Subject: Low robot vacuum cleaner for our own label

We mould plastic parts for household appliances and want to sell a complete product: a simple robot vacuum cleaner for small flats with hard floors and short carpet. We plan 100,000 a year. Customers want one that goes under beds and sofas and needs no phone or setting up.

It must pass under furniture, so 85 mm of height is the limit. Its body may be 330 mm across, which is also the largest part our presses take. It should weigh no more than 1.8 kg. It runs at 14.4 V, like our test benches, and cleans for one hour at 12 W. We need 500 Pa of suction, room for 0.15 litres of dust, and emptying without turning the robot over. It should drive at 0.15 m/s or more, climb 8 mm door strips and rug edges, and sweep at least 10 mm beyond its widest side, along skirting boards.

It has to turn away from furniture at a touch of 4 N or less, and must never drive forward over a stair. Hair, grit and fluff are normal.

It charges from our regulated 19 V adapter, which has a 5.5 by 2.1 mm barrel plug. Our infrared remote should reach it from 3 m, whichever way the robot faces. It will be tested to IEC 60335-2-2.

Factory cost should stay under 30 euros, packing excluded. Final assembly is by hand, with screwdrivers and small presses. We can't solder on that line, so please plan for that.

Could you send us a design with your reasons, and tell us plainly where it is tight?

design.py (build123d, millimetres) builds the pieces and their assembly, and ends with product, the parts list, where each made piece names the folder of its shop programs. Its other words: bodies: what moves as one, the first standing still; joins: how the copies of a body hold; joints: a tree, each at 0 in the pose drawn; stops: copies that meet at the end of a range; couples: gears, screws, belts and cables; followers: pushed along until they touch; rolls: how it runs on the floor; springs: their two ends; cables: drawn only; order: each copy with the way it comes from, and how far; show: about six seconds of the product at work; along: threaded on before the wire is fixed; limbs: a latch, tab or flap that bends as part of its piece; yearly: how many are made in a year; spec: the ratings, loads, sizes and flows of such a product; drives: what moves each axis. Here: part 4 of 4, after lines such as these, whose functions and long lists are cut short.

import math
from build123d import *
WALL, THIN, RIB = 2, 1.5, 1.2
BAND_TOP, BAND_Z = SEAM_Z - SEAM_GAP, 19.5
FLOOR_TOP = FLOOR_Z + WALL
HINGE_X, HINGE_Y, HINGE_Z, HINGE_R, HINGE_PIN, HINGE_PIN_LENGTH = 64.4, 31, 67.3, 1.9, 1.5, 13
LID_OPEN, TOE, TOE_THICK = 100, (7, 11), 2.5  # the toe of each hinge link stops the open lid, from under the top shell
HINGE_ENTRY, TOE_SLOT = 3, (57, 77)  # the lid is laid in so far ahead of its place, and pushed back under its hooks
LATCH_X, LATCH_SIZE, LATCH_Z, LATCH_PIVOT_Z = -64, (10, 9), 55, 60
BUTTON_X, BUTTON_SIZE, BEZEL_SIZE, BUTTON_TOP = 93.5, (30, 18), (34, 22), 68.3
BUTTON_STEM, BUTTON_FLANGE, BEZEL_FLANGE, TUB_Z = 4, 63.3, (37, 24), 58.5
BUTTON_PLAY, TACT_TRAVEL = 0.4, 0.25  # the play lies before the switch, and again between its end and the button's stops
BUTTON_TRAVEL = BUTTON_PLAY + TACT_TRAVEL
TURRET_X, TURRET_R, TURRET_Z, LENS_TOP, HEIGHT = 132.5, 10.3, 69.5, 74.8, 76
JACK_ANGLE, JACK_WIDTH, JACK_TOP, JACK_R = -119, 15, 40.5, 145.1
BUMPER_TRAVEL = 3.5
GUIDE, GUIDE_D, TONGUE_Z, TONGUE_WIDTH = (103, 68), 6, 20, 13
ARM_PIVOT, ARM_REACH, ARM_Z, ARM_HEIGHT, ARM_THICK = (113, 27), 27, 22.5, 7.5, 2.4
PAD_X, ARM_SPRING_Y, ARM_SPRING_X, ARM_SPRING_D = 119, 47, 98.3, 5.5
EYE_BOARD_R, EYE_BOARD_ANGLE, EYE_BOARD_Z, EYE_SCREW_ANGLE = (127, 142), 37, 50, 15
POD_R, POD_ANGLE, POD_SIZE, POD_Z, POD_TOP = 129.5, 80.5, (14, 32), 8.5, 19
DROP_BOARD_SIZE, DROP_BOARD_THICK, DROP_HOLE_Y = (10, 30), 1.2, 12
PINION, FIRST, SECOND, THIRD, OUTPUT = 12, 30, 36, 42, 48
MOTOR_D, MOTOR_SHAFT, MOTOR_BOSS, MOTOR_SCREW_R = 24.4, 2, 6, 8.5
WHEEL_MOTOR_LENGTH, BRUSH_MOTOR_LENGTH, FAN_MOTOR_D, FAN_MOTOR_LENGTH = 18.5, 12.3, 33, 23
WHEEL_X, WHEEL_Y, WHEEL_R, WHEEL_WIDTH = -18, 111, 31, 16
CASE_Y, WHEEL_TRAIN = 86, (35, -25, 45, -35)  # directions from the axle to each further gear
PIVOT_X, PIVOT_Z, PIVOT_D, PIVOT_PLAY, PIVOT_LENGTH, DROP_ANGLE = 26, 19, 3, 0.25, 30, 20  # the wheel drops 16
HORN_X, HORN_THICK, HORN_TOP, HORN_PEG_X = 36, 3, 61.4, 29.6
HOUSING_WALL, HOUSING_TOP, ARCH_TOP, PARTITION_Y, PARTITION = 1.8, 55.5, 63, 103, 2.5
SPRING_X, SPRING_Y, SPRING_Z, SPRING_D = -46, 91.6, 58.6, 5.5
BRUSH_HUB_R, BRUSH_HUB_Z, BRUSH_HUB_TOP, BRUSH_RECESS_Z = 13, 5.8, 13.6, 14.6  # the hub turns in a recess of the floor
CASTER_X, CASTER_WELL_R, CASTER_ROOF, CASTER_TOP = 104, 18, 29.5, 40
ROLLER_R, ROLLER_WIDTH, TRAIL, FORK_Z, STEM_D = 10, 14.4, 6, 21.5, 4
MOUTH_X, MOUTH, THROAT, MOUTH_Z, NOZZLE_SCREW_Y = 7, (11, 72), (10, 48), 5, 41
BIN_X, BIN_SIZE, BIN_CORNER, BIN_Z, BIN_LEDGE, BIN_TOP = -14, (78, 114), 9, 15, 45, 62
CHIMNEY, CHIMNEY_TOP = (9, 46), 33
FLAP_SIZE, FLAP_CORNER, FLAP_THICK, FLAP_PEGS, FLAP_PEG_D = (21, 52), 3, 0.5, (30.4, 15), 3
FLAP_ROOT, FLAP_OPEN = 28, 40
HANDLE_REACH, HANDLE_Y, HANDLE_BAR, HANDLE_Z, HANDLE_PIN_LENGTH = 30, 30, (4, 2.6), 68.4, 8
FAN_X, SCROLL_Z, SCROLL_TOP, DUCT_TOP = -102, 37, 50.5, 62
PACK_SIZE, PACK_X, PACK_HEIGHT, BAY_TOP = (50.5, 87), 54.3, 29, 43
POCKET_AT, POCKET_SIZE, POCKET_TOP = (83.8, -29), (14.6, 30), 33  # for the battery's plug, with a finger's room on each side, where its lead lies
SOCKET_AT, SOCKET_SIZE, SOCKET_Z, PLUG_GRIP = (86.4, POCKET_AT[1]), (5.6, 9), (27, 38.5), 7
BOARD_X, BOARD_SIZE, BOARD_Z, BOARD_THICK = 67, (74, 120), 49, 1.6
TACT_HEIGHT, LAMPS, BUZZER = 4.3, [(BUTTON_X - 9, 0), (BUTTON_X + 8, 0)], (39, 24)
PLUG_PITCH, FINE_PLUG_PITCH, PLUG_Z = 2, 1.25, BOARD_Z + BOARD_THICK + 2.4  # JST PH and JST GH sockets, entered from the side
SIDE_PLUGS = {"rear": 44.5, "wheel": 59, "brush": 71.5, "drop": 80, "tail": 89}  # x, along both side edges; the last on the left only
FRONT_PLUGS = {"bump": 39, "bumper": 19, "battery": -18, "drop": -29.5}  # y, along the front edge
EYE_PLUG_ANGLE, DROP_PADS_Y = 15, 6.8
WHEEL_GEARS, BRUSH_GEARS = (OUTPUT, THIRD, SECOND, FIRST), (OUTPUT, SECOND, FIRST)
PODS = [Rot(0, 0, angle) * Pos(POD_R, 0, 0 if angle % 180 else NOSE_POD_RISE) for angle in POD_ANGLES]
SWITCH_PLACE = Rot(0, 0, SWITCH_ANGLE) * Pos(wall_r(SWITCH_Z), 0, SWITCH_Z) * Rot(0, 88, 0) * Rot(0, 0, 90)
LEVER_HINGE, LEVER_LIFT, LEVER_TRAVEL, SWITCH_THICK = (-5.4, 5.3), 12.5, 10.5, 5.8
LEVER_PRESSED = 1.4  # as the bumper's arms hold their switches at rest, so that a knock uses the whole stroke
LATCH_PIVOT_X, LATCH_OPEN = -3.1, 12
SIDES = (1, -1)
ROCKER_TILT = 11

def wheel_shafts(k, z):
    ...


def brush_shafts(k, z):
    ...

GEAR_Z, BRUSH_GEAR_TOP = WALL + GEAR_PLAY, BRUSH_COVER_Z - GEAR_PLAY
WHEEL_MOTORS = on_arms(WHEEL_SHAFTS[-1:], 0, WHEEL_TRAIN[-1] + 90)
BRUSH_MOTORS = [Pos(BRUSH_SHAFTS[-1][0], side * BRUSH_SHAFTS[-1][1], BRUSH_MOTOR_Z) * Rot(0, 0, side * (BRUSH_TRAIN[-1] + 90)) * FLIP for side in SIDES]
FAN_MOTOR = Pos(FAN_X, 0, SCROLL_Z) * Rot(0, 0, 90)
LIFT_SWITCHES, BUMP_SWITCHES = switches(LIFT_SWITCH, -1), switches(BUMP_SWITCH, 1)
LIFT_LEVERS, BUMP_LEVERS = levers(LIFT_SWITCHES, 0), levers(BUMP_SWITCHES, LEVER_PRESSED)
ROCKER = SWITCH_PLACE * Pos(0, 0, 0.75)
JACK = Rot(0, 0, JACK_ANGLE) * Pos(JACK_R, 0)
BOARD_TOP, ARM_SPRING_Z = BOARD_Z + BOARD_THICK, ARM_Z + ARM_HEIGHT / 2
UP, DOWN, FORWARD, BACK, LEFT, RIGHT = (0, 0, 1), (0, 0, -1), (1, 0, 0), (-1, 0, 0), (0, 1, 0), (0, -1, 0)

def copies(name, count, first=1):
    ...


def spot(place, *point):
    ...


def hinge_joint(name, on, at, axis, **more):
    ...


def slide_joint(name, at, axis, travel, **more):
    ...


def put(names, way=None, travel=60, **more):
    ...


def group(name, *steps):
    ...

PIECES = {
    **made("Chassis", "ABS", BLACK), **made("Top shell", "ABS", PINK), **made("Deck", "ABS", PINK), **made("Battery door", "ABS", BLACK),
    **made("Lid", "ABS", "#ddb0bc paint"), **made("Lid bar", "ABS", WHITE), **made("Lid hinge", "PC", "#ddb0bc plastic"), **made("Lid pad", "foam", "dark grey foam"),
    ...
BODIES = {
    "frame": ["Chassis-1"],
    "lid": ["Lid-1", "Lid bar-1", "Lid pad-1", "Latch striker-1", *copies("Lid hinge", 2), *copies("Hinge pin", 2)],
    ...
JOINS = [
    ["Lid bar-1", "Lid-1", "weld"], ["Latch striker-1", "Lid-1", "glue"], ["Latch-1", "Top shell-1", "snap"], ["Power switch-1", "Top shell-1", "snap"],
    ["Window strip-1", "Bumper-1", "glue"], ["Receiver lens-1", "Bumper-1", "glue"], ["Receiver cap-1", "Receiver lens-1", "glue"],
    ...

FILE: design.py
JOINTS = [
    hinge_joint("fan", "frame", spot(FAN_MOTOR, 0, 0), UP),
    hinge_joint("caster", "frame", [CASTER_X, 0, CASTER_ROOF], UP),
    hinge_joint("roller", "caster", [CASTER_X - TRAIL, 0, ROLLER_R], LEFT),
    slide_joint("bumper", [GUIDE[0], 0, TONGUE_Z], BACK, BUMPER_TRAVEL),  # a knock on one side also yaws it by 1.5 degrees, and works one switch
    slide_joint("button", [BUTTON_X, 0, TUB_Z], DOWN, BUTTON_TRAVEL),
    slide_joint("start", [BUTTON_X, 0, BOARD_TOP + TACT_HEIGHT], DOWN, TACT_TRAVEL),
    hinge_joint("power", "frame", spot(ROCKER, 0, 0), list(Plane(ROCKER).y_dir), range=[0, 2 * ROCKER_TILT], holds_by=["Power switch-1", "Power rocker-1"]),
    hinge_joint("latch", "frame", [LATCH_X + LATCH_PIVOT_X, 0, LATCH_PIVOT_Z], (0, -1, 0), range=[0, LATCH_OPEN], holds_by=["Latch-1", "Latch jaw-1"]),  # a push of 1 mm on the lid opens it
    hinge_joint("lid", "frame", [HINGE_X, 0, HINGE_Z], LEFT, range=[0, LID_OPEN], after={"latch": LATCH_OPEN}, holds_by="hand"),
    slide_joint("bin", [BIN_X, 0, BIN_Z], UP, 60, comes_out=True, holds_by="hand", after={"latch": LATCH_OPEN, "lid": LID_OPEN}),
    hinge_joint("handle", "bin", [BIN_X, 0, HANDLE_Z], LEFT, range=[0, 180], after={"latch": LATCH_OPEN, "lid": LID_OPEN}),
]
STOPS = [
    *[{"joint": "bumper", "at": end, "between": ["Bumper skirt-1", "Chassis-1"]} for end in (0, BUMPER_TRAVEL)],
    {"joint": "button", "at": 0, "between": ["Button-1", "Button bezel-1"]}, {"joint": "start", "at": TACT_TRAVEL, "between": ["Start plunger-1", "Start switch-1"]},
    {"joint": "lid", "at": 0, "between": ["Latch striker-1", "Latch-1"]}, {"joint": "lid", "at": LID_OPEN, "between": ["Lid hinge-1", "Top shell-1"]},
    {"joint": "bin", "at": 0, "between": ["Bin-1", "Chassis-1"]}, *[{"joint": "handle", "at": end, "between": ["Bin handle-1", "Bin cover-1"]} for end in (0, 180)],
]
FOLLOWERS = [{"joint": "start", "between": ["Start plunger-1", "Button-1"], "toward": -1}]
SPRINGS = [{"copy": "Button spring-1", "from": ["frame", [BUTTON_X, 0, TUB_Z]], "to": ["button", [BUTTON_X, 0, BUTTON_TOP - THIN]]}]
DRIVES = [{"joint": "fan", "by": ["Fan motor-1", "Fan motor shaft-1"], "rated": 0.004, "peak": 0.015, "speed": 72000, "brake": False}]
COUPLES, DRIVE_STEPS, BRUSH_STEPS = [], [], []

def add_train(joint, on, output, shafts, places, wheels, axis):
    """The shafts behind a driven joint: each is (name, gear, what turns with it) and follows the one before."""
    gear = output
    for (name, pinion, *others), place, teeth in zip(shafts, places, wheels):
        BODIES[name] = [pinion, *others]
        JOINTS.append(hinge_joint(name, on, spot(place, 0, 0), axis))
        COUPLES.append({"follows": name, "drive": joint, "ratio": -teeth / PINION, "between": [pinion, gear]})
        joint, gear = name, pinion


for k, (side, hand) in enumerate(zip(SIDES, ("left", "right"))):
    n, out, inward = k + 1, (0, side, 0), (0, -side, 0)
    case, cover, housing, brush_cover, bumper_arm = (f"{hand.title()} {name}-1" for name in ("gear case", "case cover", "wheel housing", "brush cover", "bumper arm"))
    arm, wheel, brush = f"{hand} suspension", f"{hand} wheel", f"{hand} brush"
    pins, motor_screws, case_screws, tufts = copies("Wheel gear pin", 3, 3 * k + 1), copies("Wheel motor screw", 2, 2 * k + 1), copies("Case screw", 3, 3 * k + 1), copies("Bristle tuft", 3, 3 * k + 1)

    # Swing arm and wheel
    BODIES[arm] = [case, cover, f"Wheel motor-{n}", f"Inner bush-{n}", f"Outer bush-{n}", f"Pivot pin-{n}", *pins, *motor_screws, *case_screws]
    BODIES[wheel] = [f"Axle-{n}", f"Axle gear-{n}", f"Wheel hub-{n}", f"Tyre-{n}"]
    BODIES[f"{hand} lift switch"] = [f"Lift switch lever-{n}"]
    JOINS += [[pressed, case, "press"] for pressed in (f"Inner bush-{n}", f"Pivot pin-{n}", *pins)]
    JOINS += [[f"Outer bush-{n}", cover, "press"], [f"Axle gear-{n}", f"Axle-{n}", "press"], [f"Wheel hub-{n}", f"Axle-{n}", "press"], [f"Tyre-{n}", f"Wheel hub-{n}", "overmould"],
              [f"Motor pinion-{n}", f"Wheel motor shaft-{n}", "press"]]
    JOINTS += [hinge_joint(arm, "frame", [PIVOT_X, side * PARTITION_Y, PIVOT_Z], (0, -1, 0), range=[0, DROP_ANGLE], lifted=True),
               hinge_joint(wheel, arm, [WHEEL_X, side * WHEEL_Y, WHEEL_R], LEFT),
               hinge_joint(f"{hand} lift switch", "frame", spot(LIFT_LEVERS[k], 0, 0, SWITCH_THICK / 2), (0, 0, -side), range=[0, LEVER_TRAVEL])]
    add_train(wheel, arm, f"Axle gear-{n}", [(f"{wheel} third gear", f"Third gear-{n}"), (f"{wheel} second gear", f"Second gear-{n}"), (f"{wheel} first gear", f"First gear-{n}"),
                                            (f"{wheel} rotor", f"Motor pinion-{n}", f"Wheel motor shaft-{n}")], [wheel_shafts(shaft, GEAR_Z)[k] for shaft in range(1, 5)], WHEEL_GEARS, LEFT)
    STOPS += [{"joint": arm, "at": end, "between": [case, housing]} for end in (0, DROP_ANGLE)]
    FOLLOWERS += [{"joint": f"{hand} lift switch", "between": [f"Lift switch lever-{n}", case], "toward": -1}]
    SPRINGS += [{"copy": f"Wheel spring-{n}", "from": ["frame", [SPRING_X, side * SPRING_Y, SPRING_Z]], "to": [arm, [HORN_PEG_X, side * SPRING_Y, SPRING_Z]]}]
    DRIVES += [{"joint": wheel, "by": [f"Wheel motor-{n}", f"Wheel motor shaft-{n}"], "rated": 0.05, "peak": 0.2, "speed": 370, "brake": False}]
    DRIVE_STEPS += [
        group(f"{hand} axle", put(f"Axle-{n}"), put(f"Axle gear-{n}", out, 40)),
        group(f"{hand} cover", put(cover), put(f"Outer bush-{n}", inward, 10)),
        group(wheel, put(f"Wheel hub-{n}"), put(f"Tyre-{n}", out, 20)),
        group(arm, put(case), put(f"Inner bush-{n}", out, 20), put([f"Wheel motor-{n}", f"Wheel motor shaft-{n}"], inward, 20), put(motor_screws, out, 20), put(pins, out, 20), put(f"Motor pinion-{n}", out, 20),
              put([f"Third gear-{n}", f"First gear-{n}"], out, 20), put(f"Second gear-{n}", out, 20), put(f"@{hand} axle", out, 20), put(f"@{hand} cover", out, 30),
              put(case_screws, out, 20), put(f"Pivot pin-{n}", inward, 35), put(f"@{wheel}", out, 20)),
        put(f"@{arm}", UP, 80), put(housing, UP), put(copies("Housing screw", 2, 2 * k + 1), UP), put([f"Lift switch-{n}", f"Lift switch lever-{n}"], UP, 20), put(f"Switch screw-{n}", UP, 20), put(f"Wheel spring-{n}", UP, 20),
    ]

    # Side brush
    BODIES[brush] = [f"Brush gear-{n}", f"Brush hub-{n}", f"Felt washer-{n}", f"Brush screw-{n}", *tufts]
    JOINS += [[f"Brush hub-{n}", tuft, "overmould"] for tuft in tufts] + [[f"Motor pinion-{n + 2}", f"Brush motor shaft-{n}", "press"]]
    JOINTS += [hinge_joint(brush, "frame", spot(brush_shafts(0, BRUSH_RECESS_Z + WALL)[k], 0, 0), (0, 0, -side))]
    add_train(brush, "frame", f"Brush gear-{n}", [(f"{brush} second gear", f"Second gear-{n + 2}"), (f"{brush} first gear", f"First gear-{n + 2}"),
                                                 (f"{brush} rotor", f"Motor pinion-{n + 2}", f"Brush motor shaft-{n}")], [brush_shafts(shaft, BRUSH_GEAR_TOP)[k] for shaft in range(1, 4)], BRUSH_GEARS, (0, 0, -side))
    DRIVES += [{"joint": brush, "by": [f"Brush motor-{n}", f"Brush motor shaft-{n}"], "rated": 0.02, "peak": 0.07, "speed": 960, "brake": False}]
    DRIVE_STEPS += [
        put(copies("Brush gear pin", 2, 2 * k + 1), UP, 20), put(f"Second gear-{n + 2}", UP, 20), put([f"First gear-{n + 2}", f"Brush gear-{n}"], UP, 30),
        group(f"{brush} motor", put(brush_cover), put([f"Brush motor-{n}", f"Brush motor shaft-{n}"], UP, 20), put(copies("Brush motor screw", 2, 2 * k + 1), DOWN, 10), put(f"Motor pinion-{n + 2}", DOWN, 10)),
        put(f"@{brush} motor", UP, 40), put(copies("Brush cover screw", 3, 3 * k + 1), UP, 40),
    ]
    BRUSH_STEPS += [put(f"Felt washer-{n}", DOWN, 10), group(brush, put(tufts), put(f"Brush hub-{n}", UP, 20)), put(f"@{brush}", DOWN, 20), put(f"Brush screw-{n}", DOWN, 20)]

    # Bumper arm and its switch
    BODIES[f"{hand} bumper arm"], BODIES[f"{hand} bump switch"] = [bumper_arm], [f"Bump switch lever-{n}"]
    JOINS += [[f"Lid hinge-{n}", "Lid-1", "weld"], [f"Hinge pin-{n}", f"Lid hinge-{n}", "press"], [f"Handle pin-{n}", "Bin handle-1", "press"]]
    JOINTS += [hinge_joint(f"{hand} bumper arm", "frame", [ARM_PIVOT[0], side * ARM_PIVOT[1], ARM_Z], (0, 0, side), range=[0, 8]),
               hinge_joint(f"{hand} bump switch", "frame", spot(BUMP_LEVERS[k], 0, 0, SWITCH_THICK / 2), (0, 0, side), range=[-LEVER_PRESSED, LEVER_TRAVEL - LEVER_PRESSED])]
    FOLLOWERS += [{"joint": f"{hand} bumper arm", "between": [bumper_arm, "Bumper skirt-1"], "toward": -1},
                  {"joint": f"{hand} bump switch", "between": [f"Bump switch lever-{n}", bumper_arm], "toward": -1}]
    SPRINGS += [{"copy": f"Bumper spring-{n}", "from": ["frame", [ARM_SPRING_X, side * ARM_SPRING_Y, ARM_SPRING_Z]], "to": [f"{hand} bumper arm", [ARM_PIVOT[0] - ARM_THICK / 2, side * ARM_SPRING_Y, ARM_SPRING_Z]]}]

ORDER = [
    put("Chassis-1"), put(copies("Drop sensor window", 8), UP, 30), put(copies("Drop sensor board", 4), UP, 30), put(copies("Drop sensor screw", 8), UP, 30),
    group("nozzle", put("Nozzle-1"), put("Scraper-1", UP, 20)), put("@nozzle", DOWN, 20), put(copies("Nozzle screw", 2), UP), put("Inlet gasket-1", UP),
    group("caster", put("Caster fork-1"), put("Caster stem-1", DOWN, 40), put("Caster roller-1", DOWN, 20), put("Roller pin-1", LEFT, 25)),
    put("@caster", DOWN, 50), put("Caster clip-1", FORWARD, 20),
    *DRIVE_STEPS,
    group("impeller", put("Impeller-1"), put("Impeller shroud-1", UP, 10)),
    group("blower", put("Fan scroll-1"), put(["Fan motor-1", "Fan motor shaft-1"], DOWN, 20), put(copies("Fan motor screw", 2), UP, 20), put("@impeller", UP, 20),
          put(copies("Fan grommet", 3), UP, 20), put("Fan cover-1", UP, 10), put("Fan duct-1", UP, 15), put("Fan gasket-1", FORWARD, 10)),
    put("@blower", UP), put(copies("Fan sleeve", 3), UP, 30), put(copies("Fan washer", 3), UP, 30), put(copies("Fan screw", 3), UP, 30),
    put("Bumper skirt-1", UP), put(["Left bumper arm-1", "Right bumper arm-1"], UP, 40), put(copies("Post washer", 4), UP, 40), put(copies("Post screw", 4), UP, 40),
    put(copies("Bumper spring", 2), UP, 30), *[put([f"Bump switch-{n}", f"Bump switch lever-{n}"], UP, 30) for n in (1, 2)], put(copies("Switch screw", 2, 3), UP, 30), put(["Charging jack-1", "Battery socket-1"], UP, 30),
    group("main board", put("Main board-1"), put(["Start switch-1", "Start plunger-1"], UP, 10)), put("@main board", UP, 30), put(copies("Board screw", 4), UP, 30),
    *[group(f"link {n}", put(f"Lid hinge-{n}"), put(f"Hinge pin-{n}", LEFT, 15)) for n in (1, 2)],
    group("lid", put("Lid-1"), put(["Lid bar-1", "Lid pad-1", "Latch striker-1"], DOWN, 15), put("@link 1", DOWN, 15), put("@link 2", DOWN, 15)),
    group("top", put("Top shell-1"), put(["Power switch-1", "Power rocker-1"], list(Plane(SWITCH_PLACE).z_dir), 25), put(["Latch-1", "Latch jaw-1"], UP, 20),
          put("Button spring-1", UP, 20), put("Button-1", UP, 20), put("Button bezel-1", UP, 20), put("@lid", path=[[HINGE_ENTRY, 0, 0], [0, 0, 25]]),
          put(copies("Hinge cup", 2), DOWN, 20), put(copies("Hinge cup screw", 4), DOWN, 40), put("Deck-1", UP, 20), put(copies("Deck screw", 6), DOWN, 40)),
    put("@top", UP), put(copies("Shell screw", 6), DOWN),
    group("bumper", put("Bumper-1"), put("Window strip-1", FORWARD, 140), put("Receiver lens-1", UP, 10), put("Receiver cap-1", UP, 10), put("Bumper board-1", DOWN, 30), put(copies("Bumper board screw", 2), DOWN, 30)),
    put("@bumper", path=[[0, 0, 2], [160, 0, 0]]), put(copies("Skirt screw", 4), DOWN),
    put(["Battery pad-1", "Battery plug-1"], DOWN, 40), put("Battery-1", DOWN, 40), put("Battery door-1", DOWN, 20), put(copies("Door screw", 4), DOWN, 20),
    *BRUSH_STEPS,
    group("filter", put("Filter frame-1"), put("Filter-1", UP, 10), put(["Filter mesh-1", "Filter gasket-1"], DOWN, 10)),
    group("bin cover", put("Bin cover-1"), put("Cover gasket-1", DOWN, 20), put("Bin handle-1", UP, 10), put("Handle pin-1", LEFT, 12), put("Handle pin-2", RIGHT, 12)),
    group("bin", put("Bin-1"), put("Inlet flap-1", UP, 40), put("@filter", UP, 20), put("@bin cover", UP, 20)),
    put("@bin", UP, 70, aside={name: [0, 0, 130] for name in BODIES["lid"]}),  # the lid is swung open for this, not lifted off
]

WIRE_COLOURS = {"r": "red", "k": "black", "y": "yellow", "w": "white", "b": "blue", "g": "green", "o": "orange"}


def side_plug(name, side, poles, first=0, last=None, pitch=PLUG_PITCH):
    """Where each wire enters a socket of the main board, from the rear to the front, and the way out of it."""
    return [(Vector(SIDE_PLUGS[name] + pitch * (k - (poles - 1) / 2), side * BOARD_SIZE[1] / 2, PLUG_Z), Vector(0, side, 0)) for k in range(poles)][first:last]


def front_plug(y, poles, pitch=PLUG_PITCH):
    return [(Vector(BOARD_X + BOARD_SIZE[0] / 2, y + pitch * (k - (poles - 1) / 2), PLUG_Z), Vector(FORWARD)) for k in range(poles)]


def loom(d, colours, body, terminals, way, spread, plug, reach=10):
    """Wires side by side from their terminals to a plug. A corner of the way that has None keeps the terminal's place; all corners are rounded."""
    wires = []
    for k, (colour, start, (end, out)) in enumerate(zip(colours, terminals, plug)):
        shift = Vector(spread) * (k - (len(plug) - 1) / 2)
        bends = [Vector(*[own if value is None else value + more for value, own, more in zip(corner, start, shift)]) for corner in way]
        corners = [Vector(*start), *bends, end + out * reach, end]
        legs = [b - a for a, b in zip(corners, corners[1:])]
        room = [min(leg.length * (0.9 if n in (0, len(legs) - 1) else 0.49), 12) for n, leg in enumerate(legs)]
        points = [(corners[0], legs[0])]
        for n, corner in enumerate(corners[1:-1]):
            cut = min(room[n], room[n + 1])
            points += [(corner - legs[n].normalized() * cut, legs[n]), (corner + legs[n + 1].normalized() * cut, legs[n + 1])]
        points.append((end, legs[-1]))
        through = [[body if n < 2 else "frame", [round(value, 2) for value in point], [round(value, 3) for value in leg.normalized()]] for n, (point, leg) in enumerate(points)]
        wires.append({"d": d, "finish": f"{WIRE_COLOURS[colour]} plastic", "through": through})
    return wires


def motor_tabs(place, d, length):
    return sorted(spot(place, 0, way * d / 3, -length - 2.2) for way in (1, -1))


# Rails, drivers and leads. Every lead ends in a keyed plug on the main board, and like sockets within a lead's reach have the same pin-out; the plugs' housings are left off
#   PACK   14.4 V from the NiMH battery through a 2 A resettable fuse. Battery lead: plus, minus, thermistor, 85 long, with a plug behind the battery door.
#          A regulated 19 V adapter (2%) charges it through the jack, a 0.5 A resettable fuse and a current source of 0.25 A, in 6 hours; under 11 V it is only trickled.
#   VM     14.4 V, 0.9 A running and 2.2 A for a moment, through the rocker switch, which cuts all drives. The motors start in turn, and are pulsed down to 12 V.
#   +3V3   0.15 A from a step-down converter on VM or the jack: controller, encoders, receiver, lamps. It shuts off when the pack falls to 0.95 V a cell.
#   EMIT   3.3 V, 0.11 A, pulsed by a P-MOSFET: all seven infrared emitters.
#   Wheel motors: one DRV8870 bridge each, limited to 0.7 A; the controller reads the current and cuts at 0.2 N m. No brakes.
#          Motor and Hall encoder share a 7-pole PH plug.
#   Lift switches: on the same plugs, by their outer terminals (common and NC); each opens once its wheel has dropped about 15 of its 16 mm.
#   Brush motors (0.3 A peak) and fan motor (0.5 A, 1.8 A at the start): one low-side MOSFET, shunt and freewheel diode each; 2-pole PH plugs.
#          The controller stops a brush that has drawn over 0.2 A for two seconds, and the fan likewise at 1 A.
#          The right brush motor stands turned by half a turn, so that its leads are swapped and both brushes sweep inward.
#   Bump switches: inputs with pull-ups, 2-pole GH plugs, which fit no motor's socket. Drop sensors: analogue inputs, 3-pole PH plugs; the one at the tail has a 3-pole GH plug, which fits no other socket.
#   Start switch: on the main board; it ends the button's travel.
#   Bumper board: three analogue inputs and the receiver's input, 7-pole GH lead, 115 long: the bumper is plugged in 80 ahead of its place, and the slack folds into the nose.
BATTERY_POLES, POCKET_Y = (-2.5, 0, 2.5), POCKET_AT[1]
BATTERY_LOOP = [(POCKET_Y + 11.5, FLOOR_TOP + 0.6), (POCKET_Y - 13, FLOOR_TOP + 0.6), (POCKET_Y - 13, POCKET_TOP - 2), (POCKET_Y - 7.5, POCKET_TOP - 2), (POCKET_Y - 7.5, FLOOR_TOP + 2.2)]
CABLES = [
    *[wire for colour, pole in zip("rky", BATTERY_POLES) for wire in loom(
        1.2, colour, "frame", [(PACK_X + PACK_SIZE[0] / 2 + 0.6, POCKET_Y + 11.5, POCKET_TOP - 3.5 + 0.6 * pole)], [(SOCKET_AT[0] + 0.7 * pole, None, None), *[(SOCKET_AT[0] + 0.7 * pole, y, z) for y, z in BATTERY_LOOP]],
        (0, 0, 0), [(Vector(SOCKET_AT[0], POCKET_Y + pole, SOCKET_Z[0] - PLUG_GRIP), Vector(DOWN))], 4.8)],
    *loom(1.2, "rky", "frame", [(SOCKET_AT[0], POCKET_Y + pole, SOCKET_Z[1]) for pole in BATTERY_POLES], [(None, None, 44), (114, FRONT_PLUGS["battery"], 44)], (0, 2.5, 0), front_plug(FRONT_PLUGS["battery"], 3, 2.5)),
    *loom(1.3, "rr", "frame", [spot(SWITCH_PLACE, x, 0, -16) for x in (0, 5)], [(-82, -84, 40), (-62, -73, 43), (4, -73, 48.6), (22, -73, 49.8)], (0, -1.4, 0), side_plug("rear", -1, 4, 2), 13),
    *loom(1.1, "rk", "frame", [spot(JACK, -16.6, y, (JACK_TOP + BAND_TOP) / 2) for y in (3, -3)], [(-59, -101, 35), (-59, -69, 40), (4, -69, 48.6), (22, -69, 49.8)], (-1, 1, 0), side_plug("rear", -1, 4, 0, 2)),
    *loom(1.1, "rk", "frame", motor_tabs(FAN_MOTOR, FAN_MOTOR_D, FAN_MOTOR_LENGTH), [(None, 13, 12.5), (None, 21, 16.5), (-62, 70, 30), (4, 70, 48.6), (22, 70, 49.8)], (0, 1.4, 0), side_plug("rear", 1, 2)),
    *loom(0.8, "kwr", "frame", [spot(PODS[3], x, -DROP_PADS_Y, POD_TOP + DROP_BOARD_THICK) for x in (-2, 0, 2)],
          [(None, None, 33), (-108, 27, 32), (-62, 72.8, 33), (4, 72.8, 48.6), (22, 72.8, 49.8), (36, 72.8, 58), (78, 72.8, 58)], (0, 0.9, 0), side_plug("tail", 1, 3, pitch=FINE_PLUG_PITCH), 12),
    *loom(0.9, "kwr", "frame", [spot(PODS[0], x, -DROP_PADS_Y, POD_TOP + DROP_BOARD_THICK) for x in (-2, 0, 2)], [(None, None, 36), (126, -18, 40), (116, FRONT_PLUGS["drop"], 42)], (0, 2, 0), front_plug(FRONT_PLUGS["drop"], 3), 11),
    *loom(0.8, "obgwyrk", "bumper", [spot(Rot(0, 0, EYE_PLUG_ANGLE), EYE_BOARD_R[0], FINE_PLUG_PITCH * k, EYE_BOARD_Z + BOARD_THICK + 2) for k in range(-3, 4)],
          [(118.5, None, None), (118.5, 31, 37.5), (118.5, -5, 37.5), (111.5, -5, 37.5), (111.5, 29, 37.5), (111.5, 29, 45.5), (111.5, FRONT_PLUGS["bumper"], 45.5)], (0.6, 0.9, 0.6), front_plug(FRONT_PLUGS["bumper"], 7, FINE_PLUG_PITCH), 7.5),
]
for k, (side, hand) in enumerate(zip(SIDES, ("left", "right"))):
    encoder_y, (rear_tab, front_tab) = side * (CASE_Y - WHEEL_MOTOR_LENGTH - 2.4), motor_tabs(WHEEL_MOTORS[k], MOTOR_D, WHEEL_MOTOR_LENGTH)
    CABLES += [
        *loom(1.1, "r", f"{hand} suspension", [rear_tab], [(19, side * 64, 47.5), (40, side * 64, 46), (53, side * 74, 44)], (0, 0, 0), side_plug("wheel", side, 7, 0, 1), 14),
        *loom(1.1, "k", f"{hand} suspension", [front_tab], [(42, side * 63.5, 32), (46, side * 75, 42)], (0, 0, 0), side_plug("wheel", side, 7, 1, 2), 14),
        *loom(0.8, "owb", f"{hand} suspension", [(33, encoder_y, z) for z in (39.2, 38, 36.8)], [(42, side * 63.5, None), (47, side * 76, 44)], (1, 0, 0), side_plug("wheel", side, 7, 2, 5), 15),
        *loom(0.9, "yy", "frame", [spot(LIFT_SWITCHES[k], x, -4.8, SWITCH_THICK / 2) for x in (-5.08, 5.08)], [(6.1, None, None), (6.1, side * 112, 59.5), (63, side * 112, 57), (63, side * 86, PLUG_Z)], (-1.2, 0, 1.2), side_plug("wheel", side, 7, 5)),
        *loom(1.1, "rk", "frame", motor_tabs(BRUSH_MOTORS[k], MOTOR_D, BRUSH_MOTOR_LENGTH), [(None, side * 74, None)], (0, 0, 0), side_plug("brush", side, 2), 14),
        *loom(0.9, "kwr", "frame", [spot(PODS[k + 1], x, -DROP_PADS_Y, POD_TOP + DROP_BOARD_THICK) for x in (-2, 0, 2)], [(None, None, 35), (45, side * 125, 38), (60, side * 108, 42), (80, side * 88, 50)], (1, side, 0), side_plug("drop", side, 3), 12),
        *loom(0.9, "yy", "frame", [spot(BUMP_SWITCHES[k], x, -4.8, SWITCH_THICK / 2) for x in (-5.08, 0)[::side]], [(95, None, None), (95, side * FRONT_PLUGS["bump"], 40), (113, side * FRONT_PLUGS["bump"], 40)], (0, FINE_PLUG_PITCH, 0), front_plug(side * FRONT_PLUGS["bump"], 2, FINE_PLUG_PITCH), 9),
    ]

product = {
    "name": "Slim robot vacuum cleaner", "yearly": 100000, "pieces": PIECES, "bodies": BODIES, "joins": JOINS, "joints": JOINTS, "stops": STOPS,
    "couples": COUPLES, "followers": FOLLOWERS, "springs": SPRINGS, "drives": DRIVES, "order": ORDER,
    "rolls": {"along": FORWARD, "wheels": [["left wheel", "Tyre-1"], ["right wheel", "Tyre-2"], ["roller", "Caster roller-1"]]},
    "limbs": [{"name": "flap", "of": "Inlet flap-1", "box": [[0, -FLAP_SIZE[1], -1], [FLAP_ROOT, FLAP_SIZE[1], 1]], "at": [BIN_X + FLAP_ROOT, 0, CHIMNEY_TOP + FLAP_THICK / 2], "axis": LEFT, "range": [0, FLAP_OPEN]}],
    "cables": CABLES,
    "show": [
        {"move": {"button": BUTTON_TRAVEL}, "seconds": 0.3}, {"move": {"button": 0}, "light": True, "seconds": 0.3},
        {"move": {"roll": 300, "left brush": 720, "right brush": 720, "fan": 3600}, "seconds": 2, "steady": True},
        {"move": {"bumper": BUMPER_TRAVEL}, "seconds": 0.3},
        {"move": {"roll": 150, "bumper": 0, "caster": 180, "left brush": 1080, "right brush": 1080, "fan": 5400}, "seconds": 1.1},
        {"move": {"latch": LATCH_OPEN}, "seconds": 0.2}, {"move": {"lid": LID_OPEN}, "seconds": 0.8}, {"move": {"handle": 90}, "seconds": 0.3}, {"move": {"bin": 60}, "seconds": 0.8},
    ],
    "spec": {
        "size": [None, None, HEIGHT], "grams": 1600,
        "volts": 14.4, "watts": 12, "run_hours": 1,
        "flows": [{"of": "air", "bar": 0.005, "in": [MOUTH_X, 0, MOUTH_Z + 2], "out": [FAN_X + 27, 33, SCROLL_Z + 7], "open": {"flap": FLAP_OPEN}, "bore": 4}],
    },
}
